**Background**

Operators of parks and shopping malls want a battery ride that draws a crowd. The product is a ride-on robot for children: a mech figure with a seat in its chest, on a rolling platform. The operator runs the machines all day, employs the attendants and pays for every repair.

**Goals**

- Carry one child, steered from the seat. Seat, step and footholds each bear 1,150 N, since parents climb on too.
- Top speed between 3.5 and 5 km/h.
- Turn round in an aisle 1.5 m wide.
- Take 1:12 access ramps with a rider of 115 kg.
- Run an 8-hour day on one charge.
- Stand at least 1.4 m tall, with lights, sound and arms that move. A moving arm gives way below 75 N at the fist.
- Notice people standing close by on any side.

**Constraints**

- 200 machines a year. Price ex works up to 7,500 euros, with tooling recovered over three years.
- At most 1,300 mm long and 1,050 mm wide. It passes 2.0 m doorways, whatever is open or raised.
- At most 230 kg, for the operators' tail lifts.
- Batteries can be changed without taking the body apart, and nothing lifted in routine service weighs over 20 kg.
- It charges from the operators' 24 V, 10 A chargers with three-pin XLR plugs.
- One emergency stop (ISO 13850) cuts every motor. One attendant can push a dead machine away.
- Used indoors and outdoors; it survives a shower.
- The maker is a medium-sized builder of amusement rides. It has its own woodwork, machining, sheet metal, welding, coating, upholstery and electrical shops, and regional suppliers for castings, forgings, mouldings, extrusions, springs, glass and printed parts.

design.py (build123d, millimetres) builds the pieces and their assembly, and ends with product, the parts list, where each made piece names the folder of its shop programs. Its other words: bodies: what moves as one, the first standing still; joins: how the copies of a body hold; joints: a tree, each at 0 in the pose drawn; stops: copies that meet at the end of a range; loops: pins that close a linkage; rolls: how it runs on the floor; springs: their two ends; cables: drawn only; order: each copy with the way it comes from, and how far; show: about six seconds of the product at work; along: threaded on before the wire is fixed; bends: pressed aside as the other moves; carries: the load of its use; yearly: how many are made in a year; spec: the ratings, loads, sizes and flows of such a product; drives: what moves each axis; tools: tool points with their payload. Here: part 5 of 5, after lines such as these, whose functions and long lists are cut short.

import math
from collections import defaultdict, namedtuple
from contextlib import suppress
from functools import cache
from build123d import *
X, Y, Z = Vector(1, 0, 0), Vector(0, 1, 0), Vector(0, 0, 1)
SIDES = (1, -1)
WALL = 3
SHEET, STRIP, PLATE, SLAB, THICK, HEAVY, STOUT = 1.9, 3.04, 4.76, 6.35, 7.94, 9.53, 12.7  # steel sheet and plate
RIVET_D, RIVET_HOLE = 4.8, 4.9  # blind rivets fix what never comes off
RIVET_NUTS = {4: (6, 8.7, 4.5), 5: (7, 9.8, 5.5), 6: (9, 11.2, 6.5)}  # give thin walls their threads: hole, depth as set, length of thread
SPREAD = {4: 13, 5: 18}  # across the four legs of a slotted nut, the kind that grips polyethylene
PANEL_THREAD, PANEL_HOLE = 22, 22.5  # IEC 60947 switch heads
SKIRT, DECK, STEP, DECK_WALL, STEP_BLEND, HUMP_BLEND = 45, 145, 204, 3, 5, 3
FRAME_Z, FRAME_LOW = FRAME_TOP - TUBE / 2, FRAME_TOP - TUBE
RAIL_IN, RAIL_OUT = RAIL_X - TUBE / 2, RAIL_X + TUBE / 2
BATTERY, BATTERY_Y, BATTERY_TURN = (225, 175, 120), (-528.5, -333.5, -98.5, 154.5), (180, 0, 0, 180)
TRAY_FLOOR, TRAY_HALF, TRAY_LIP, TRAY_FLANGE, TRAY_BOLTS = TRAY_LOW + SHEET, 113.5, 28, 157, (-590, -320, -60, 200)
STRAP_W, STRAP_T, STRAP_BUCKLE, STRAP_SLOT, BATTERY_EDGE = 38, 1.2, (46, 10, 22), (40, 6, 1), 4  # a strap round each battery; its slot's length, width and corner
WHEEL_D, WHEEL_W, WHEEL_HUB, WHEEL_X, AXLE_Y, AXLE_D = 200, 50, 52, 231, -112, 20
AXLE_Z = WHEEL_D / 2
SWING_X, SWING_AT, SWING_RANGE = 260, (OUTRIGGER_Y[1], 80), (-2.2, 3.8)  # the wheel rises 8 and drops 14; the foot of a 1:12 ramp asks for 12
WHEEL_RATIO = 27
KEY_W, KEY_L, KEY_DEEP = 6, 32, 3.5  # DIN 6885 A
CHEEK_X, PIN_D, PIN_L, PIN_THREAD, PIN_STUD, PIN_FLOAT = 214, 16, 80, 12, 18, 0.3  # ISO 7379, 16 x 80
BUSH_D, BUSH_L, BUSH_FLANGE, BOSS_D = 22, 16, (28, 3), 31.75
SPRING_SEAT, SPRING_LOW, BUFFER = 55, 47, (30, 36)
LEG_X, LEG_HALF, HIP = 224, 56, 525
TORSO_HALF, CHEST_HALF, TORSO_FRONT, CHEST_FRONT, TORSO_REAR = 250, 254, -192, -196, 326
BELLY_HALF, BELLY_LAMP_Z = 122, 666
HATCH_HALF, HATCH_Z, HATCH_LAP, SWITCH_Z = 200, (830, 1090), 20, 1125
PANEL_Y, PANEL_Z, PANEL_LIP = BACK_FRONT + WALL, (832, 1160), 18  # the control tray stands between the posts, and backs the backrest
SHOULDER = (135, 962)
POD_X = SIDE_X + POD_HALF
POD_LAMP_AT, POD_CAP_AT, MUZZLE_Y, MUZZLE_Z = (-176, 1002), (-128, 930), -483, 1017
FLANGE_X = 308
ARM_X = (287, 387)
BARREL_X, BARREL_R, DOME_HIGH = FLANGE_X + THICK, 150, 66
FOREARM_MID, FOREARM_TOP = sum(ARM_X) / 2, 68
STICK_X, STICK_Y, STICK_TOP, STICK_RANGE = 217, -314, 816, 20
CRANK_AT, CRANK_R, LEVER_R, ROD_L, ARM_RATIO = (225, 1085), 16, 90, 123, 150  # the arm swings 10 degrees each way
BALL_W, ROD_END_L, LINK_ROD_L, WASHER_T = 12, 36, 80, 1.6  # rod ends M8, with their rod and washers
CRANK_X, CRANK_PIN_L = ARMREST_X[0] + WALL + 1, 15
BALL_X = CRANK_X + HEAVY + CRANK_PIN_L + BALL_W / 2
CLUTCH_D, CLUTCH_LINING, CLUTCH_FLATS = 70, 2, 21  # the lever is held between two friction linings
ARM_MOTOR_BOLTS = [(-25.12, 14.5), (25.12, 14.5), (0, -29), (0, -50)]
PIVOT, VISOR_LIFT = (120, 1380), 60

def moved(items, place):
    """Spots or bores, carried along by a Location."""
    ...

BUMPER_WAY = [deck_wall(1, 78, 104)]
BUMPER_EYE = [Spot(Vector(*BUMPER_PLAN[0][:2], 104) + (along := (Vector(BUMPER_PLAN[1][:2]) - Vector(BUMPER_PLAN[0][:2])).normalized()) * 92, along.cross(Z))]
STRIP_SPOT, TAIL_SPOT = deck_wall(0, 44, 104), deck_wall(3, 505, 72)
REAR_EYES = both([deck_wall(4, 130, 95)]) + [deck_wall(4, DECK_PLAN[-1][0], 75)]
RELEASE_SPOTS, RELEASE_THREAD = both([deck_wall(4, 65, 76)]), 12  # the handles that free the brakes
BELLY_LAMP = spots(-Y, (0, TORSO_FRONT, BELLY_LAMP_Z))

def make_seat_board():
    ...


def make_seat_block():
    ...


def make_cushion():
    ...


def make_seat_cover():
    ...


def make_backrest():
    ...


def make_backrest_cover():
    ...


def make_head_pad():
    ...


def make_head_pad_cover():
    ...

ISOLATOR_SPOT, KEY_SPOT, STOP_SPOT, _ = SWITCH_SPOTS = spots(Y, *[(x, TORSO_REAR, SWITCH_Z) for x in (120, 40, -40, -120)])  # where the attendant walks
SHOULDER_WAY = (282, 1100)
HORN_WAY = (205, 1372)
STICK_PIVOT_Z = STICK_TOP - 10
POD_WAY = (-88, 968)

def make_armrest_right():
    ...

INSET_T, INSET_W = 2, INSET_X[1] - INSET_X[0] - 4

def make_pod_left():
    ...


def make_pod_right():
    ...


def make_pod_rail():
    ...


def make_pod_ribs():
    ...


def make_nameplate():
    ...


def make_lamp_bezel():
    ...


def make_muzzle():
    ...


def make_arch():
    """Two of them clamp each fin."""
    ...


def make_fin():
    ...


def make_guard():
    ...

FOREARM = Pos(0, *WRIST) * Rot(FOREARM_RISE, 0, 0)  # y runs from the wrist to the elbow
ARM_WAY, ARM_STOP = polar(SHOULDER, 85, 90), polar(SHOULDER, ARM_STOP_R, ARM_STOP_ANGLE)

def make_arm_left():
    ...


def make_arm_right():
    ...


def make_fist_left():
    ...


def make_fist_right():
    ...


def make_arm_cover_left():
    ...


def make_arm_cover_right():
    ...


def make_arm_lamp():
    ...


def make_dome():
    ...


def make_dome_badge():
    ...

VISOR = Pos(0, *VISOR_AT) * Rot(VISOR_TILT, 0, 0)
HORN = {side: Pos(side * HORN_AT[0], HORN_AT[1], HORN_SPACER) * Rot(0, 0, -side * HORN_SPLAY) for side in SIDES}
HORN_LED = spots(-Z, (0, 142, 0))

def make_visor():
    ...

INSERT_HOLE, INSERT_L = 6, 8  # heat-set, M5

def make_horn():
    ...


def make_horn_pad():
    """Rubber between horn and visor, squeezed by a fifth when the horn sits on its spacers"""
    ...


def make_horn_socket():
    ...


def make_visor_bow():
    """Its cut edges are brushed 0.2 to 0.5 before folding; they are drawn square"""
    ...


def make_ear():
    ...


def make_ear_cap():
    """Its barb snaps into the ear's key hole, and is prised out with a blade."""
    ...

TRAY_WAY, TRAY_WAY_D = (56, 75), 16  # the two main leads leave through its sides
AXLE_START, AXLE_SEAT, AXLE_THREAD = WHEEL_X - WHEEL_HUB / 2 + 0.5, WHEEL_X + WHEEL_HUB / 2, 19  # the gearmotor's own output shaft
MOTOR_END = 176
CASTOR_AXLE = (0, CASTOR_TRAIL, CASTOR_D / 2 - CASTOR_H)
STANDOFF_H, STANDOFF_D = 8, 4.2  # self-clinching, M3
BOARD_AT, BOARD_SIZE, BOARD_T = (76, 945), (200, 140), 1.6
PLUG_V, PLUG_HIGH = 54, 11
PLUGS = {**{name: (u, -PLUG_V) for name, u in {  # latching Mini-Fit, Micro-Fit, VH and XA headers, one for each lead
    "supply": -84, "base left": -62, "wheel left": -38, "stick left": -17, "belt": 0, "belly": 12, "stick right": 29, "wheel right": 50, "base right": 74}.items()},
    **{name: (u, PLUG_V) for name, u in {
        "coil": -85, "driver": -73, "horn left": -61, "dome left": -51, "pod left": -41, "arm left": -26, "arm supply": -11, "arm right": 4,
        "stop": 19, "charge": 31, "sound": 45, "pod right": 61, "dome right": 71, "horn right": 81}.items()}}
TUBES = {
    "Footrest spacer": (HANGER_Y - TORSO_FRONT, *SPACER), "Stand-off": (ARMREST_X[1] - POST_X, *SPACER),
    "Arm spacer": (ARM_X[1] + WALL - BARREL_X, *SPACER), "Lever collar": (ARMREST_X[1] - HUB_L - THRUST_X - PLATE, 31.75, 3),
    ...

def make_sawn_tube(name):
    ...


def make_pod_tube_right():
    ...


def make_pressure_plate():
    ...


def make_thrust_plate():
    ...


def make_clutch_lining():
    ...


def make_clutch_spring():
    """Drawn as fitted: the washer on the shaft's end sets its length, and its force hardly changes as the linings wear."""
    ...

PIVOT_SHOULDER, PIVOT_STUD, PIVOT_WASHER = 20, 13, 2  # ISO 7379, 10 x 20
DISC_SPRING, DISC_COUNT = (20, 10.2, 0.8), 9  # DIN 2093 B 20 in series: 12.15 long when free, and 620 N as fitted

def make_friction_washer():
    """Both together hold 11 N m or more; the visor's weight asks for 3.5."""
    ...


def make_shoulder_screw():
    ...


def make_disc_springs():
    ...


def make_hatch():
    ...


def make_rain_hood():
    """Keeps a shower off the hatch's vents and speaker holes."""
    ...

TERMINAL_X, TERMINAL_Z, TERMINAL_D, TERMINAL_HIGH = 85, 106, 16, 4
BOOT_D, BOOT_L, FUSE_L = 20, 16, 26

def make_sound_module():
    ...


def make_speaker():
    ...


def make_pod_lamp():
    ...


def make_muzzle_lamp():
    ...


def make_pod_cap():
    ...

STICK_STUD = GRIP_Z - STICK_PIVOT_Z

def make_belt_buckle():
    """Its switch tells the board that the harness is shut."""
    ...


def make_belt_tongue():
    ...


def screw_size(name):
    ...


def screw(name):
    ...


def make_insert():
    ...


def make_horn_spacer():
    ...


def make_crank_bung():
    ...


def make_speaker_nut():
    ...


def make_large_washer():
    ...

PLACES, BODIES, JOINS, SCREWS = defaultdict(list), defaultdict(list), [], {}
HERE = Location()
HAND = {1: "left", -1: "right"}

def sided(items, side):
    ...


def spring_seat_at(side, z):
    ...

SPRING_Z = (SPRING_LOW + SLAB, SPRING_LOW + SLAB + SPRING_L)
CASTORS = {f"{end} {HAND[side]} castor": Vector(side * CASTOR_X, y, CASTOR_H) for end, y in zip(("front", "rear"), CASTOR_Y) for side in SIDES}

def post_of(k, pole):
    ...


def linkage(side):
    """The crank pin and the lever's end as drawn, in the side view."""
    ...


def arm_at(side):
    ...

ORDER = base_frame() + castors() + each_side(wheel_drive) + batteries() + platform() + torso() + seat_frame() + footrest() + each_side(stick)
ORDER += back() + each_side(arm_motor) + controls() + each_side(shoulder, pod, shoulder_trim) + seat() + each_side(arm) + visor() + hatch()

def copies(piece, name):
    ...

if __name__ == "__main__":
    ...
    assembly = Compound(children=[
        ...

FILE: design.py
        *copies(make_sawn_tube("Lever collar"), "Lever collar"),  # Lever collar
        *copies(make_thrust_plate(), "Thrust plate"),  # Thrust plate
        *copies(make_clutch_lining(), "Clutch lining"),  # Clutch lining
        *copies(make_pressure_plate(), "Pressure plate"),  # Pressure plate
        *copies(make_clutch_spring(), "Clutch spring"),  # Clutch spring
        *copies(make_crank_bung(), "Crank bung"),  # Crank bung
        *copies(make_armrest_right(), "Armrest right"),  # Armrest right
        *copies(make_pod_tube_right(), "Pod tube right"),  # Pod tube right
        *copies(make_pod_left(), "Pod left"),  # Pod left
        *copies(make_pod_ribs(), "Pod ribs"),  # Pod ribs
        *copies(make_sawn_tube("Rib sleeve"), "Rib sleeve"),  # Rib sleeve
        *copies(make_nameplate(), "Nameplate"),  # Nameplate
        *copies(make_lamp_bezel(), "Lamp bezel"),  # Lamp bezel
        *copies(make_pod_lamp(), "Pod lamp"),  # Pod lamp
        *copies(make_muzzle(), "Muzzle"),  # Muzzle
        *copies(make_muzzle_lamp(), "Muzzle lamp"),  # Muzzle lamp
        *copies(make_pod_cap(), "Pod cap"),  # Pod cap
        *copies(make_pod_rail(), "Pod rail"),  # Pod rail
        *copies(make_sawn_tube("Pod sleeve"), "Pod sleeve"),  # Pod sleeve
        *copies(make_pod_right(), "Pod right"),  # Pod right
        *copies(make_guard(), "Guard"),  # Guard
        *copies(make_sawn_tube("Guard sleeve"), "Guard sleeve"),  # Guard sleeve
        *copies(make_arch(), "Arch"),  # Arch
        *copies(make_fin(), "Fin"),  # Fin
        *copies(make_sawn_tube("Arch sleeve"), "Arch sleeve"),  # Arch sleeve
        *copies(make_seat_board(), "Seat board"),  # Seat board
        *copies(make_backrest(), "Backrest"),  # Backrest
        *copies(make_backrest_cover(), "Backrest cover"),  # Backrest cover
        *copies(make_head_pad(), "Head pad"),  # Head pad
        *copies(make_head_pad_cover(), "Head pad cover"),  # Head pad cover
        *copies(make_belt_buckle(), "Belt buckle"),  # Belt buckle
        *copies(make_belt_tongue(), "Belt tongue"),  # Belt tongue
        *copies(make_seat_block(), "Seat block"),  # Seat block
        *copies(make_cushion(), "Cushion"),  # Cushion
        *copies(make_seat_cover(), "Seat cover"),  # Seat cover
        *copies(make_arm_left(), "Arm left"),  # Arm left
        *copies(make_fist_left(), "Fist left"),  # Fist left
        *copies(make_arm_cover_left(), "Arm cover left"),  # Arm cover left
        *copies(make_sawn_tube("Hand sleeve"), "Hand sleeve"),  # Hand sleeve
        *copies(make_sawn_tube("Cover sleeve"), "Cover sleeve"),  # Cover sleeve
        *copies(make_arm_lamp(), "Arm lamp"),  # Arm lamp
        *copies(make_sawn_tube("Lamp sleeve"), "Lamp sleeve"),  # Lamp sleeve
        *copies(make_sawn_tube("Arm spacer"), "Arm spacer"),  # Arm spacer
        *copies(make_dome(), "Dome"),  # Dome
        *copies(make_dome_badge(), "Dome badge"),  # Dome badge
        *copies(make_arm_right(), "Arm right"),  # Arm right
        *copies(make_fist_right(), "Fist right"),  # Fist right
        *copies(make_arm_cover_right(), "Arm cover right"),  # Arm cover right
        *copies(make_friction_washer(), "Friction washer"),  # Friction washer
        *copies(make_visor_bow(), "Visor bow"),  # Visor bow
        *copies(make_visor(), "Visor"),  # Visor
        *copies(make_horn_spacer(), "Horn spacer"),  # Horn spacer
        *copies(make_horn_pad(), "Horn pad"),  # Horn pad
        *copies(make_horn_socket(), "Horn socket"),  # Horn socket
        *copies(make_insert(), "Insert"),  # Insert
        *copies(make_horn(), "Horn"),  # Horn
        *copies(make_ear(), "Ear"),  # Ear
        *copies(make_large_washer(), "Large washer"),  # Large washer
        *copies(make_disc_springs(), "Disc springs"),  # Disc springs
        *copies(make_shoulder_screw(), "Shoulder screw"),  # Shoulder screw
        *copies(make_ear_cap(), "Ear cap"),  # Ear cap
        *copies(make_hatch(), "Hatch"),  # Hatch
        *copies(make_rain_hood(), "Rain hood"),  # Rain hood
        *copies(make_speaker(), "Speaker"),  # Speaker
        *copies(make_sound_module(), "Sound module"),  # Sound module
        *copies(make_speaker_nut(), "Speaker nut"),  # Speaker nut
        *copies(screw("FLANGED M4x12"), "Screw FLANGED M4x12"),  # Screw FLANGED M4x12
        *copies(screw("FLANGED M5x12"), "Screw FLANGED M5x12"),  # Screw FLANGED M5x12
        *copies(screw("FLANGED M5x16"), "Screw FLANGED M5x16"),  # Screw FLANGED M5x16
        *copies(screw("FLANGED M5x20"), "Screw FLANGED M5x20"),  # Screw FLANGED M5x20
        *copies(screw("FLANGED M5x25"), "Screw FLANGED M5x25"),  # Screw FLANGED M5x25
        *copies(screw("FLANGED M5x35"), "Screw FLANGED M5x35"),  # Screw FLANGED M5x35
        *copies(screw("FLANGED M5x40"), "Screw FLANGED M5x40"),  # Screw FLANGED M5x40
        *copies(screw("FLANGED M5x45"), "Screw FLANGED M5x45"),  # Screw FLANGED M5x45
        *copies(screw("FLANGED M5x50"), "Screw FLANGED M5x50"),  # Screw FLANGED M5x50
        *copies(screw("FLANGED M5x55"), "Screw FLANGED M5x55"),  # Screw FLANGED M5x55
        *copies(screw("FLANGED M6x16"), "Screw FLANGED M6x16"),  # Screw FLANGED M6x16
        *copies(screw("FLANGED M6x70"), "Screw FLANGED M6x70"),  # Screw FLANGED M6x70
        *copies(screw("FLANGED M6x80"), "Screw FLANGED M6x80"),  # Screw FLANGED M6x80
        *copies(screw("ISO4017 M8x100"), "Screw ISO4017 M8x100"),  # Screw ISO4017 M8x100
        *copies(screw("ISO4017 M8x12"), "Screw ISO4017 M8x12"),  # Screw ISO4017 M8x12
        *copies(screw("ISO4762 M5x16"), "Screw ISO4762 M5x16"),  # Screw ISO4762 M5x16
        *copies(screw("ISO4762 M5x6"), "Screw ISO4762 M5x6"),  # Screw ISO4762 M5x6
        *copies(screw("ISO4762 M8x10"), "Screw ISO4762 M8x10"),  # Screw ISO4762 M8x10
        *copies(screw("ISO4762 M8x16"), "Screw ISO4762 M8x16"),  # Screw ISO4762 M8x16
        *copies(screw("ISO4762 M8x20"), "Screw ISO4762 M8x20"),  # Screw ISO4762 M8x20
        *copies(screw("ISO4762 M8x25"), "Screw ISO4762 M8x25"),  # Screw ISO4762 M8x25
        *copies(screw("ISO4762 M8x50"), "Screw ISO4762 M8x50"),  # Screw ISO4762 M8x50
        *copies(screw("ISO4762 M8x85"), "Screw ISO4762 M8x85"),  # Screw ISO4762 M8x85
        *copies(screw("ISO4762 M8x90"), "Screw ISO4762 M8x90"),  # Screw ISO4762 M8x90
        *copies(screw("ISO7045 M3x10"), "Screw ISO7045 M3x10"),  # Screw ISO7045 M3x10
        *copies(screw("ISO7045 M3x6"), "Screw ISO7045 M3x6"),  # Screw ISO7045 M3x6
        *copies(screw("ISO7380 M6x16"), "Screw ISO7380 M6x16"),  # Screw ISO7380 M6x16
        *copies(screw("ISO7380 M8x40"), "Screw ISO7380 M8x40"),  # Screw ISO7380 M8x40
    ])


# ================================================================ product
YELLOW, BLACK, AMBER, MILKY, SMOKED = "#f2ac0a plastic", "black plastic", "#d98a10 plastic", "#f4eef4 plastic", "#332a2a plastic"
STEEL, POWDER, ZINC, CHROME = "mild steel S235", "black paint", "zinc steel", "chrome"
MADE = {
    ("HDPE", YELLOW): ["Leg", "Torso", "Back", "Hood", "Armrest left", "Armrest right", "Pod left", "Pod right", "Arch", "Arm left", "Arm right", "Dome"],
    ("HDPE", BLACK): ["Bumper left", "Bumper right", "Sign bezel", "Toe cap", "Heel", "Belly", "Stick box left", "Stick box right", "Pod rail", "Pod ribs", "Guard", "Ear"],
    ("HDPE", AMBER): ["Fist left", "Fist right", "Horn"],
    ("HDPE", MILKY): ["Toe lamp", "Arm lamp"],
    ("ABS", YELLOW): ["Deck", "Battery lid", "Hip gear", "Cheek panel", "Hatch", "Rain hood"],
    ("ABS", AMBER): ["Arm cover left", "Arm cover right"],
    ("ASA", BLACK): ["Horn socket"],
    ("ABS", BLACK): ["Knee disc", "Hip disc", "Lamp bezel", "Muzzle", "Flank panel", "Pillar panel", "Sign", "Nameplate", "Dome badge"],
    ("PC", SMOKED): ["Visor", "Armrest inset"],
    ("PC", "#a8dde0 plastic"): ["Fin"],
    ("acrylic", "#f0dc14 plastic"): ["Strip lens left", "Strip lens right"],
    ("acrylic", "#e02a14 plastic"): ["Tail lens"],
    ("acetal (POM)", BLACK): ["Stick grip"],
    ("acetal (POM)", YELLOW): ["Ear cap"],
    ("foam", "black rubber"): ["Seat block", "Cushion", "Backrest", "Head pad", "Tread gasket", "Lid gasket"],
    ("fabric", BLACK): ["Seat cover", "Head pad cover"],  # vinyl-coated
    ("fabric", "#4a4a4e plastic"): ["Backrest cover"],
    ("rubber", "black rubber"): ["Tread strip", "Friction washer", "Horn pad"],
    ("plywood", "plywood"): ["Seat board", "Backrest board", "Pad board", "Battery spacer"],
    ("aluminium 5052-H32", "aluminium"): ["Tread plate"],
    ("aluminium 6061-T6", "aluminium"): ["Shoulder hub", *[name for name in TUBES if name != "Rail sleeve"]],
    (STEEL, POWDER): ["Rail", "Cross tube", "Outrigger", "Inner cheek", "Outer cheek", "Castor bracket", "Column", "Column cap", "Control tray", "Battery tray", "Heel bar",
                      "Seat rail left", "Seat rail right", "Seat cross tube", "Post", "Top tube", "Hanger", "Footrest plate", "Footrest web", "Upper rung", "Lower rung", "Shoulder plate", "Visor bow",
                      "Stick lug", "Pod block", "Pod tube left", "Pod tube right", "Pivot plate", "Nose tube", "Rear outrigger", "Column foot", "Hoop", "Bumper lug", "Tread bearer",
                      "Swing arm", "Swing boss", "Swing stop", "Spring seat", "Stay lug", "Hood stay", "Shoulder rib", "Castor gusset", "Battery stop", "Step foot"],
    (STEEL, ZINC): ["Arm shaft", "Arm flange", "Arm lever", "Crank", "Pivot shaft", "Stick arm", "Rail sleeve", "Shaft washer", "Pressure plate", "Thrust plate"],
    ("spring steel", POWDER): ["Drive spring"],
    ("FR4", "FR4"): ["Control board"]}
MATERIAL = {name: material for (material, _), names in MADE.items() for name in names}


def thread(d, pitch, start, end, male=False):
    return {"male": male, "d": d, "pitch": pitch, "from": tuple(start), "to": tuple(end)}


def bought(name, material, finish, grams, *threads):
    return {"bought": name, "material": material, "finish": finish, "grams": grams, **({"threads": list(threads)} if threads else {})}


CASTOR = "plate castor with 100 mm polyurethane wheel, 128 high, 150 kg"
DRIVE_WHEEL = "solid rubber drive wheel 200 x 50, steel hub with keyed bore 20, 250 kg"
ROD_END = "rod end SI8 with female thread M8"
GEARMOTOR = f"right-angle geared DC motor 24 V 230 W, {WHEEL_RATIO}:1, keyed wheel shaft 20 for 150 kg, with Hall encoder, brake, and brake release with switch"

ARM_MOTOR = f"spur geared DC motor 24 V 60 W, {ARM_RATIO}:1, shaft 10, with Hall encoder and index"
JOYSTICK = "single-axis joystick with two opposed potentiometer tracks, spring-centred, with M8 stud"
STOP_BUTTON, KEY_SWITCH = "emergency stop 24 V 6 A, mushroom 40, M22, one opening contact", "key switch 24 V 10 A, M22, one closing contact"
ISOLATOR, HARNESS = "battery isolator switch 48 V 100 A, M22", "four-point child harness, webbing 38 and 25, lap straps adjustable to 570 and shoulder straps to 520"
PANEL_SCREW, PANEL_NUT = thread(PANEL_THREAD, 1.5, (0, 0, 0), (0, 0, -13), True), thread(PANEL_THREAD, 1.5, (0, 0, 0), (0, 0, 14))
PITCHES = {4: 0.7, 5: 0.8, 6: 1}


def rivet(grip, metal="aluminium", grams=1.4):
    return {**bought(f"{metal} blind rivet {RIVET_D} with dome head, set through {grip:.0f}", metal, POWDER, grams), "set": True}


def rivet_nut(d, grams):
    _, depth, threaded = RIVET_NUTS[d]
    return {**bought(f"ribbed steel rivet nut M{d} with small head, for walls to 3", ZINC, ZINC, grams, thread(d, PITCHES[d], (0, 0, threaded - depth), (0, 0, -depth))), "set": True}


def spread_nut(d, grams):
    return {**rivet_nut(d, grams), "bought": f"slotted-body steel rivet nut M{d} for plastics, spread {SPREAD[d]}"}


def bought_screw(size):
    if not size.startswith("FLANGED"):
        return {"bought": size}
    d, length = screw_size(size)
    name = f"flanged button head screw M{d} x {length}, ISO 7380-2, black zinc"
    return bought(name, "steel", "blackened steel", round(d * d * (length + 1.8 * d) / 190, 1), thread(d, PITCHES[d], (0, 0, 0), (0, 0, -length), True))


BOUGHT = {
    "Castor plate": bought(CASTOR, ZINC, ZINC, 295), "Castor fork": bought(CASTOR, ZINC, ZINC, 304), "Castor wheel": bought(CASTOR, "polyurethane", "dark grey plastic", 198),
    "Drive wheel": bought(DRIVE_WHEEL, "steel", POWDER, 1150), "Tyre": bought(DRIVE_WHEEL, "rubber", "black rubber", 750),
    "Gearmotor": bought(GEARMOTOR, "aluminium", POWDER, 4900), "Gearmotor output": bought(GEARMOTOR, "steel", "steel", 700, thread(8, 1.25, (0, 0, AXLE_START), (0, 0, AXLE_START + AXLE_THREAD))),
    "Swing pin": bought(f"socket shoulder screw ISO 7379, shoulder {PIN_D} x {PIN_L}, thread M{PIN_THREAD}", "steel", "blackened steel", 178, thread(PIN_THREAD, 1.75, (0, 0, -PIN_L), (0, 0, -PIN_L - PIN_STUD), True)),
    "Swing bush": bought(f"flanged sintered bronze bush {PIN_D} x {BUSH_D} x {BUSH_L}, oiled", "sintered bronze", "bronze", 24),
    "Buffer": bought(f"rubber buffer {BUFFER[0]} x {BUFFER[1]} with stud M8", "rubber", "black rubber", 38, thread(8, 1.25, (0, 0, 0), (0, 0, -6), True)),
    "Release handle": bought("twist-lock T-handle with Bowden cable, M12", "PA6", "red plastic", 70, thread(RELEASE_THREAD, 1, (0, 0, 0), (0, 0, -20), True)),
    "Handle nut": bought("panel nut M12 x 1", "brass", CHROME, 4, thread(RELEASE_THREAD, 1, (0, 0, 0), (0, 0, 4))),
    "Clutch lining": bought(f"torque limiter friction disc {CLUTCH_D} x 25.5 x {CLUTCH_LINING}", "friction lining", "dark grey plastic", 12),
    "Clutch spring": bought("disc spring 50 x 25.4 x 1 to drawing, 2.37 high when free, 700 N at 1.34", "spring steel", "blackened steel", 11),
    "Crank pin": bought(f"steel hexagon stand-off M8 x {CRANK_PIN_L}, male and female", ZINC, ZINC, 16, thread(8, 1.25, (0, 0, 0), (0, 0, -9), True), thread(8, 1.25, (0, 0, CRANK_PIN_L), (0, 0, CRANK_PIN_L - 10))),
    "Arm motor": bought(ARM_MOTOR, "aluminium", POWDER, 1750, *[thread(5, 0.8, (u, v, 0), (u, v, -10)) for u, v in ARM_MOTOR_BOLTS]),
    "Arm motor shaft": bought(ARM_MOTOR, "steel", "steel", 50),
    "Rod end": bought(ROD_END, ZINC, ZINC, 32.7, thread(8, 1.25, (ROD_END_L, 0, 0), (ROD_END_L - 16, 0, 0))), "Rod end ball": bought(ROD_END, "bearing steel", CHROME, 10.3),
    "Key": bought(f"parallel key DIN6885 A {KEY_W} x {KEY_W} x {KEY_L}, steel C45", "steel C45", "steel", 8.6),
    "Shoulder screw": bought("socket shoulder screw ISO 7379, shoulder 10 x 20, thread M8", "steel", "blackened steel", 26, thread(8, 1.25, (0, 0, -PIVOT_SHOULDER), (0, 0, -PIVOT_SHOULDER - PIVOT_STUD), True)),
    "Disc springs": bought(f"stack of {DISC_COUNT} disc springs DIN 2093 B 20", "spring steel", "blackened steel", 13),
    "Rivet": rivet(2 * WALL), "Inset rivet": rivet(WALL + INSET_T), "Pivot rivet": rivet(WALL + 2 * PLATE, "steel", 4),
    "Small slotted nut": spread_nut(4, 1.6), "Slotted nut": spread_nut(5, 2.6), "Rivet nut": rivet_nut(5, 1.7), "Large rivet nut": rivet_nut(6, 3.5),
    "Horn spacer": bought("plain spacer 8 x 5.3, 4 long", "aluminium", "aluminium", 0.3), "Tread spacer": bought("plain spacer 8 x 5.3, 5 long", "aluminium", "aluminium", 0.4),
    "Wide washer": bought("wide washer 8.4 x 24 x 2, ISO 7093", ZINC, ZINC, 6.2),
    "Heel plug": bought("ribbed plug for square tube 25.4", "LDPE", BLACK, 4), "Pod plug": bought("ribbed plug for square tube 38.1", "LDPE", BLACK, 8),
    "Tray grommet": bought("grommet, hole 16, sheet 2", "rubber", "black rubber", 0.6), "Arm edging": bought("rubber edge strip for plate 6", "rubber", "black rubber", 2),
    "Rail grommet": bought("grommet, hole 22, wall 3", "rubber", "black rubber", 1), "Post grommet": bought("grommet, hole 20, plate 8", "rubber", "black rubber", 1.5),
    "Pod grommet": bought("grommet, hole 14, plate 6", "rubber", "black rubber", 1), "Crank bung": bought("rubber bung for hole 56", "rubber", "black rubber", 19),
    "Battery": bought("sealed lead-acid battery 12 V 45 Ah, terminals M6", "ABS", "dark grey plastic", 13000,
                      *[thread(6, 1, *[(pole * TERMINAL_X, BATTERY[1] / 2 + TERMINAL_HIGH - deep, TERMINAL_Z) for deep in (0, 10)]) for pole in SIDES]),
    "Battery strap": bought(f"battery hold-down strap, polyester webbing {STRAP_W} x 750, with plastic cam buckle, 1,000 N", "fabric", BLACK, 42),
    "Terminal fuse": bought("bolt-on battery terminal fuse 32 V 30 A, M6, in its boot", "PA6", "red plastic", 28, thread(6, 1, (0, 0, 0), (0, 0, -8), True)),
    "Terminal boot": bought("battery terminal bolt M6 in its boot", "PVC", BLACK, 12, thread(6, 1, (0, 0, 0), (0, 0, -8), True)),
    "Loom box": bought("sealed junction box with 12 lever terminals, IP65", "PA6", BLACK, 45),
    "Isolator": bought(ISOLATOR, "PA6", "red plastic", 40, PANEL_SCREW), "Isolator contacts": bought(ISOLATOR, "PA6", BLACK, 70, PANEL_NUT),
    "Motor driver": bought("two-channel DC motor driver 24 V 30 A, on heat sink", "aluminium", "aluminium", 320),
    "Contactor": bought("DC contactor 24 V 100 A", "PA6", BLACK, 230), "Fuse block": bought("split-bus fuse block 32 V with minus bar: 50 A, 15 A, 10 A and 7.5 A", "PA6", BLACK, 90),
    "Sound module": bought("MP3 amplifier module 24 V 2 x 10 W, with remote receiver", "ABS", BLACK, 90),
    "Speaker": bought("speaker 78 x 78, 8 ohm 10 W", "ABS", BLACK, 190),
    "Joystick": bought(JOYSTICK, "PA6", BLACK, 70), "Joystick lever": bought(JOYSTICK, "steel", "blackened steel", 30, thread(8, 1.25, (0, 0, STICK_STUD), (0, 0, STICK_STUD + 14), True)),
    "Sonar": bought("push-in ultrasonic sensor 12 V, beam 110 degrees, with red marker lamp, hole 22", "PC", "#d8201a plastic", 18),
    "Belly lamp": bought("push-in LED lamp 24 V 1 W, red, 42 across, hole 22", "PC", "#c8203c plastic", 15),
    "Pod lamp": bought("push-in LED lamp 24 V 2 W, white, 42 across, hole 22", "PC", "#d8d4ff plastic", 22),
    "Pod cap": bought("push-in domed cap, 32 across, hole 22", "PA6", BLACK, 8),
    "Muzzle lamp": bought("push-in LED lamp 24 V 2 W, blue, 36 across, hole 22", "PC", "#58c8f0 plastic", 16),
    "Stick lamp": bought("push-in oval LED lamp 24 V 1 W, red, 66 x 36, hole 22", "PC", "#ec4418 plastic", 22),
    "Fire button": bought("push-in lit push button 24 V, blue, 40 across, hole 22", "PC", "#2458f0 plastic", 20),
    "LED module": bought("push-in RGB LED module 24 V 2 W, hole 22", "PC", "white plastic", 5),
    "Lens LED": bought("stick-on RGB LED module 24 V 2 W, hole 22", "PC", "white plastic", 5),
    "Stop button": bought(STOP_BUTTON, "PA6", "red plastic", 28, PANEL_SCREW), "Stop contacts": bought(STOP_BUTTON, "PA6", BLACK, 21, PANEL_NUT),
    "Key switch": bought(KEY_SWITCH, "zinc", CHROME, 45, PANEL_SCREW), "Key contacts": bought(KEY_SWITCH, "PA6", BLACK, 21, PANEL_NUT),
    "Charge socket": bought("charging socket XLR 24 V 10 A with inhibit pin and sprung cap, M22", "zinc", BLACK, 25, thread(PANEL_THREAD, 1, (0, 0, 0), (0, 0, -16), True)),
    "Socket nut": bought("panel nut M22 x 1", "brass", CHROME, 8, thread(PANEL_THREAD, 1, (0, 0, 0), (0, 0, 4))),
    "Belt buckle": bought(f"{HARNESS}: half with buckle and its switch", "fabric", BLACK, 190), "Belt tongue": bought(f"{HARNESS}: half with tongue", "fabric", BLACK, 140),
    **{name: {"bought": size} for name, size in {
        "Bearing outer": "BEARING 6005", "Bearing inner": "BEARING 6005", "Standoff": f"STANDOFF M3x{STANDOFF_H}", "Set screw": "ISO4026 M5x10", "Insert": f"INSERT M5x{INSERT_L}", "Link rod": f"ROD M8x{LINK_ROD_L}",
        "Lock nut": "ISO4035 M8", "Washer": "ISO7089 M8", "Large washer": "ISO7089 M10", "Speaker nut": "ISO10511 M3"}.items()},
    **{name: bought_screw(size) for name, size in SCREWS.items()}}


def hinge(name, parent, at, axis, **more):
    return {"name": name, "type": "hinge", "on": parent, "moves": name, "at": tuple(at), "axis": tuple(axis), **more}


JOINTS = [hinge("visor", "base", (0, *PIVOT), -X, range=[0, VISOR_LIFT], holds_by=["Friction washer-1", "Visor bow-1"])]
STOPS = [{"joint": "visor", "at": at, "between": ["Visor bow-1", "Screw ISO4762 M5x6-1"]} for at in (0, VISOR_LIFT)]
LOOPS, DRIVES, TOOLS, SPRINGS = [], [], [], []
for k, (side, hand) in enumerate(HAND.items(), 1):
    pin, end = (p + X * side * BALL_X for p in linkage(side))
    JOINTS += [hinge(f"{hand} swing", "base", (side * SWING_X, *SWING_AT), X, range=SWING_RANGE),
               hinge(f"{hand} wheel", f"{hand} swing", (side * WHEEL_X, AXLE_Y, AXLE_Z), X),
               hinge(f"{hand} crank", "base", (side * CRANK_X, *CRANK_AT), X), hinge(f"{hand} rod", f"{hand} crank", pin, X),
               hinge(f"{hand} arm", "base", (side * FLANGE_X, *SHOULDER), -X),
               hinge(f"{hand} stick", "base", (side * STICK_X, STICK_Y, STICK_PIVOT_Z), X, range=[-STICK_RANGE, STICK_RANGE], holds_by=[f"Joystick-{k}", f"Joystick lever-{k}"])]
    STOPS += [{"joint": f"{hand} swing", "at": at, "between": [f"Screw ISO4762 M8x10-{k}", f"Swing stop-{k}"]} for at in SWING_RANGE]
    low, high = (tuple(spring_seat_at(side, z).position) for z in SPRING_Z)
    SPRINGS.append({"copy": f"Drive spring-{k}", "from": [f"{hand} swing", low], "to": ["base", high]})
    LOOPS.append({"between": [f"{hand} rod", f"{hand} arm"], "at": tuple(end), "axis": tuple(X)})
    DRIVES += [{"joint": f"{hand} wheel", "by": [f"Gearmotor-{k}", f"Gearmotor output-{k}"], "rated": 16, "peak": 30, "speed": 666, "brake": True},
               {"joint": f"{hand} crank", "by": [f"Arm motor-{k}", f"Arm motor shaft-{k}"], "rated": 8, "peak": 16, "speed": 120}]
    TOOLS.append({"on": f"Fist {hand}-1", "at": tuple((arm_at(side) * FOREARM * Pos(side * FOREARM_MID, -150, 0)).position), "payload_kg": 0})
for name, at in CASTORS.items():
    JOINTS += [hinge(name, "base", at, Z), hinge(f"{name} wheel", name, at + Vector(CASTOR_AXLE), X)]


def lead(d, *points, finish="black rubber"):
    """A cable along straight runs with rounded corners. A point lies on the base, or is (body, point)."""
    points = [(p[0], Vector(p[1])) if isinstance(p, tuple) and isinstance(p[0], str) else ("base", Vector(p)) for p in points]
    through, end = [], len(points) - 2
    for k, ((first, a), (second, b)) in enumerate(zip(points, points[1:])):
        way, bend = (b - a).normalized(), min(3.2 * d, (b - a).length * (0.9 if k in (0, end) else 0.48))
        through += [[first, tuple(a + way * (bend if k else 0)), tuple(way)], [second, tuple(b - way * (bend if k < end else 0)), tuple(way)]]
    return {"d": d, "finish": finish, "through": through}


def terminal(k, pole, x, z=None):
    """Where a lead leaves the side of a terminal's boot, and the point at x that it makes for."""
    post = post_of(k, pole)
    middle = post.at + post.out * BOOT_L / 2
    return [(middle.X + math.copysign(BOOT_D / 2 + 0.5, x - middle.X), middle.Y, middle.Z), (x, middle.Y, z or middle.Z)]


def tapped(x, z, y, face=30):
    """Where a lead leaves a unit on the control tray, and the point straight behind that, at y."""
    return [(x, PANEL_Y + STANDOFF_H + face + 0.5, z), (x, y, z)]


def plugged(name, y):
    return tapped(-BOARD_AT[0] - PLUGS[name][0], BOARD_AT[1] + PLUGS[name][1], y, BOARD_T + PLUG_HIGH)


def dropped(start, z):
    """From the control tray straight down into the torso."""
    return [*start, (*start[-1][:2], z)]


def down_leg(side, start, slot, z):
    """From the control tray across the torso at z, and down one of the four places between wheel and column."""
    x, y = LEG_WAYS[slot]
    return [*dropped(start, z), (side * 150, y, z), (side * x, y, z), (side * x, y, DECK)]


def switch(spot, by=0, z=1060):
    """Up to the terminals on the underside of a switch."""
    return [(spot.at.X + by, 294, z), (spot.at.X + by, 294, SWITCH_Z - 14.5)]


def stem(spot, deep):
    """Where the lead leaves a push-in fitting."""
    return [spot.at - spot.out * deep, spot.at - spot.out * (deep + 20)]


# Rails:
#   24 V 90 Ah: two strings of two batteries, with a 30 A fuse on every plus post; up the legs on 6 mm2 to the isolator and the fuse block's first bus.
#   24 V behind the contactor, on the second bus: 50 A to the motor driver (the wheel motors peak at 24 A), and 10 A to the board for the arm motors (2.5 A each).
#   The driver's current returns to the fuse block's minus bar on a 6 mm2 lead of its own.
#   24 V behind the key, 7.5 A: the whole board, and through it lamps, sound and sensors, each loom behind a fuse of its own. With the key out nothing draws current.
#   24 V 10 A: the charging socket, behind a 15 A fuse. Its third pin tells the board, which then cannot close the contactor or free the brakes.
#   12 V 1 A for the sonars and 5 V 1 A for logic, sticks and encoders: converters on the board, which take up to 42 V.
# The stop button and the switches of both brake releases lie in series with the contactor's coil and the brakes: any of them takes the power from all four motors.
# Wheel motors: driver channels 1 and 2, a lead each; their brakes, encoders and release switches: a second lead each, to the board.
# Each stick has two opposed tracks, whose sum is 5 V; any other sum, or an open harness, stops the ride. Each sonar has an echo line of its own, in the base trunk of its side.
# Every lead of the board has its own latching plug, which fits no header with another pin-out. All are tied to the frame or to adhesive bases every 200 mm; the ties are left out
RED, LINK_X, POST_Z, DOWN_Y = "red rubber", 120, TRAY_FLOOR + TERMINAL_Z, 205
LEG_WAYS = {"base": (189, -14), "motor": (198, -14), "main": (189, -24), "wheel": (198, -24)}
main_way = lambda side: [(side * 184, -24, 100), (side * 176, -20, TRAY_WAY[1]), (side * 150, *TRAY_WAY), (side * 95, *TRAY_WAY)]
CABLES = [
    lead(6, *terminal(0, 1, -LINK_X), *terminal(1, -1, -LINK_X)[::-1]), lead(6, *terminal(3, 1, -LINK_X), *terminal(2, -1, -LINK_X)[::-1]),
    lead(6, *terminal(1, 1, LINK_X, 149), *terminal(2, 1, LINK_X, 149)[::-1], finish=RED),
    lead(6, *terminal(0, -1, LINK_X, 160), *terminal(3, -1, LINK_X, 160)[::-1]),
    lead(6, *switch(ISOLATOR_SPOT, -6)[::-1], *down_leg(1, [(114, 276, 1010), (114, 276, 860), (114, 245, 820)], "main", 610), *main_way(1), (50, 51, 75), (50, 51, POST_Z), *terminal(2, 1, 50)[::-1], finish=RED),
    lead(6, *down_leg(-1, tapped(165, 895, 225), "main", 620), *main_way(-1), (40, 60, 75), (40, 60, POST_Z), terminal(3, -1, 40)[0]),
    lead(6, *tapped(165, 964, 294), *switch(ISOLATOR_SPOT, 6), finish=RED),
    lead(6, *tapped(145, 895, 230), *tapped(96, 878, 230, 42)[::-1], finish=RED), lead(6, *tapped(145, 912, 250), *tapped(64, 878, 250, 42)[::-1], finish=RED),
    lead(6, *tapped(165, 930, 228), *tapped(115, 930, 228)[::-1], finish=RED), lead(6, *tapped(155, 892, 240), *tapped(63, 930, 240)[::-1]),
    lead(4, *tapped(145, 946, 240), (-65, 240, 960), *plugged("arm supply", 240)[::-1], finish=RED), lead(4, *tapped(165, 912, 262), *plugged("supply", 262)[::-1], finish=RED),
    lead(4, *tapped(145, 964, 252), (40, 252, 975), (40, 294, 975), switch(KEY_SPOT)[1], finish=RED),
    lead(5, *tapped(165, 946, 306), (165, 306, 1010), (-90, 306, 1060), (-115, 292, 1085), (-115, 292, SWITCH_Z), (-115, TORSO_REAR - 16.5, SWITCH_Z), finish=RED),
    lead(3, *plugged("charge", 294), (-125, 294, 1060), (-125, 294, SWITCH_Z), (-125, TORSO_REAR - 16.5, SWITCH_Z)),
    lead(4, *plugged("stop", 294), *switch(STOP_SPOT)),
    lead(3, *plugged("coil", 188), (31, 188, 985), (31, 188, 878), (48.5, 188, 878)), lead(3, *plugged("driver", 204), (98, 204, 999), *tapped(98, 930, 204)[::-1]),
    lead(4, *plugged("sound", 250), (-121, 250, 850), (0, 280, 850), (0, 280, 910), (0, TORSO_REAR - 20.5, 910)),  # its slack lets the hatch come off
    lead(3, *dropped(plugged("belly", DOWN_Y), BELLY_LAMP_Z + 30), *stem(BELLY_LAMP[0], 12.5)[::-1]),
    lead(3, *dropped(plugged("belt", DOWN_Y), 725), (-168, 64, 725), (-168, 64, 807), (-177.5, 64, 807)),
    lead(3, (181, 35.5, 92), (181, 65, 92), (150, 130, 92), (150, 280, 92), *stem(REAR_EYES[2], 12.5)[::-1])]
for side, hand in HAND.items():
    at = lambda x, y, z: (side * x, y, z)
    one = lambda spot: sided([spot], side)[0]
    swung = lambda point, frame=HERE: (f"{hand} arm", (arm_at(side) * frame * Pos(point)).position)
    sprung = lambda *point: (f"{hand} swing", at(*point))
    ahead = lambda k, y: [at(176.5, 10 + 6 * k, 90), at(168 - 4 * k, 10 + 6 * k, 90), at(168 - 4 * k, y, 90)]
    to_shoulder = lambda name, y, x: [*plugged(f"{name} {hand}", y), at(150, y, SHOULDER_WAY[1]), at(x, y, SHOULDER_WAY[1])]
    way, horn, low = one(BUMPER_WAY[0]), moved(HORN_LED, VISOR * HORN[side])[0], 5 - 5 * side
    CABLES += [
        lead(8, *down_leg(side, tapped(63 + side * 17, 930, 220), "motor", 585 + low), at(198, -14, 72), at(198, 54, 72), at(198, 54, 116), sprung(280.5, 54, 116)),
        lead(5, *down_leg(side, plugged(f"wheel {hand}", DOWN_Y), "wheel", 640 + low), at(198, -24, 60), at(198, 62, 60), at(198, 62, 116), sprung(281.5, 62, 116)),
        lead(7, *down_leg(side, plugged(f"base {hand}", DOWN_Y), "base", 560 + low), at(189, -14, 93), at(189, 4.5, 93)),
        lead(5, sprung(335, AXLE_Y + MOTOR_END + 5.5, 92), at(335, 100, 92), at(365, 150, 76), *stem(one(RELEASE_SPOTS[0]), 20.5)[::-1]),  # the Bowden cable
        lead(3, *ahead(0, -170), at(190, -190, 125), at(194, -190, 192), at(LEG_X, -190, 192), at(LEG_X, -217.5, 192)),
        lead(3, *ahead(1, -265), at(200, -280, 110), at(350, -280, 110), way.at - way.out * 30, way.at, stem(one(BUMPER_EYE[0]), 12.5)[0]),
        lead(3, *ahead(2, -440), *stem(one(STRIP_SPOT), 7.5)[::-1]),
        lead(3, *ahead(3, -482), at(178, -482, 90), at(178, -482, FRAME_Z), at(132, -482, FRAME_Z), at(132, -562, FRAME_Z), at(RAIL_OUT - 12.5, -562, FRAME_Z)),
        lead(3, at(191, 35.5, 92), at(191, 126, 92), at(215, 126, 110), at(400, 126, 110), *stem(one(TAIL_SPOT), 7.5)[::-1]),
        lead(3, at(186, 35.5, 92), at(186, 70, 92), at(164, 130, 100), at(164, 284, 100), at(275, 284, 112), *stem(one(REAR_EYES[0]), 12.5)[::-1]),
        lead(5, *plugged(f"arm {hand}", CRANK_AT[0]), *[at(x, CRANK_AT[0], 980) for x in (-50, 80) if side > 0], at(80, CRANK_AT[0], CRANK_AT[1] - 59.5)),
        lead(3, at(25, TORSO_REAR - 20.5, 940), at(25, 278, 940), at(92, 278, 940), at(92, TORSO_REAR - 34.5, 940)),
        lead(5, *dropped(plugged(f"stick {hand}", DOWN_Y), 740), at(150, -60, 745), at(150, -170, 745), at(180, -176, 766), at(STICK_X, -176, 766), at(STICK_X, -250, 766), at(STICK_X, -272, 782), at(STICK_X, STICK_Y + 20.5, 782)),
        lead(3, at(STICK_X, -401.5, 767), at(STICK_X, -380, 767), at(STICK_X, -355, 782), at(STICK_X, STICK_Y - 20.5, 782)),
        lead(3, at(STICK_X + 23.5, -278, 770), at(STICK_X + 10, -278, 772), at(STICK_X + 10, STICK_Y + 18, 782)),
        lead(4, *to_shoulder("pod", 285, 280), at(280, 255, 1138), at(280, 140, 1138), at(245, 90, 1060), at(245, 40, POD_WAY[1]), at(245, *POD_WAY), at(POD_X, *POD_WAY), at(POD_X, *POD_LAMP_AT),
             at(POD_X - 32.5, *POD_LAMP_AT)),
        lead(3, at(POD_X + 32.5, POD_LAMP_AT[0] - 6, POD_LAMP_AT[1]), at(POD_X, POD_LAMP_AT[0] - 6, POD_LAMP_AT[1]), at(POD_X, -410, POD_LAMP_AT[1]), at(POD_X, -440, MUZZLE_Z), at(POD_X, MUZZLE_Y + 10.5, MUZZLE_Z)),
        lead(3, *[at(POD_X + face * 32.5, POD_LAMP_AT[0], POD_LAMP_AT[1] + 6) for face in SIDES]),
        lead(4, *to_shoulder("dome", 279, 268), at(268, 250, 1128), at(262, 150, 1125), at(245, *ARM_WAY), swung(at(BARREL_X - 4, *ARM_WAY)), swung(at(350, *ARM_WAY)), swung(at(350, *SHOULDER)),
             swung(at(ARM_X[1] - 4.5, *SHOULDER))),
        lead(3, swung(at(ARM_X[1] - 4.5, 131, 958)), swung(at(360, 131, 958)), swung(at(350, 90, 925)), swung(at(350, 115, 720)), swung(at(FOREARM_MID, 120, 20), FOREARM),
             swung(at(FOREARM_MID, 120, FOREARM_TOP - 4.5), FOREARM)),
        lead(3, *plugged(f"horn {hand}", 268), at(100, 268, 1085), at(100, 275, 1160), at(100, 275, 1220), at(110, *HORN_WAY), at(179, *HORN_WAY), at(179, 186, 1440),
             ("visor", horn.at + horn.out * 26), ("visor", horn.at + horn.out * 4.5))]

product = {
    "name": "Ride-on robot Space Defender",
    "yearly": 200,
    "pieces": {**{name: {"folder": name.lower().replace(" ", "_").replace("-", "_"), "material": material, "finish": finish}
                  for (material, finish), names in MADE.items() for name in names}, **BOUGHT},
    "bodies": dict(BODIES),
    "joins": JOINS,
    "joints": JOINTS,
    "stops": STOPS,
    "springs": SPRINGS,
    "bends": [["Buffer-1", "Buffer-2"], ["Buffer-3", "Buffer-4"]],
    "loops": LOOPS,
    "rolls": {"along": (0, -1, 0), "wheels": [[f"{hand} wheel", f"Tyre-{k}"] for k, hand in enumerate(HAND.values(), 1)]
              + [[f"{name} wheel", f"Castor wheel-{k}"] for k, name in enumerate(CASTORS, 1)]},
    "drives": DRIVES,
    "tools": TOOLS,
    "cables": CABLES,
    "order": ORDER,
    "show": [{"move": {"visor": 50}, "seconds": 1}, {"move": {"visor": 0}, "seconds": 1}, {"light": True, "seconds": 0.3},
             {"move": {"left stick": 18, "right stick": 18}, "seconds": 0.4},
             {"move": {"roll": 700, "left crank": 180, "right crank": -180}, "seconds": 1.5, "steady": True},
             {"move": {"left stick": -18, "right stick": -18}, "seconds": 0.4},
             {"move": {"roll": 0, "left crank": 360, "right crank": -360}, "seconds": 1.5, "steady": True}],
    "carries": [{"on": ["Cushion-1"], "newtons": 1150}],
    "spec": {"grams": 180000, "size": [1130, 920, 1600], "volts": 24, "watts": 270, "run_hours": 8,
             "loads": [{"on": name, "newtons": 1150, "way": (0, 0, -1)} for name in ("Tread plate-1", "Upper rung-1")]}}
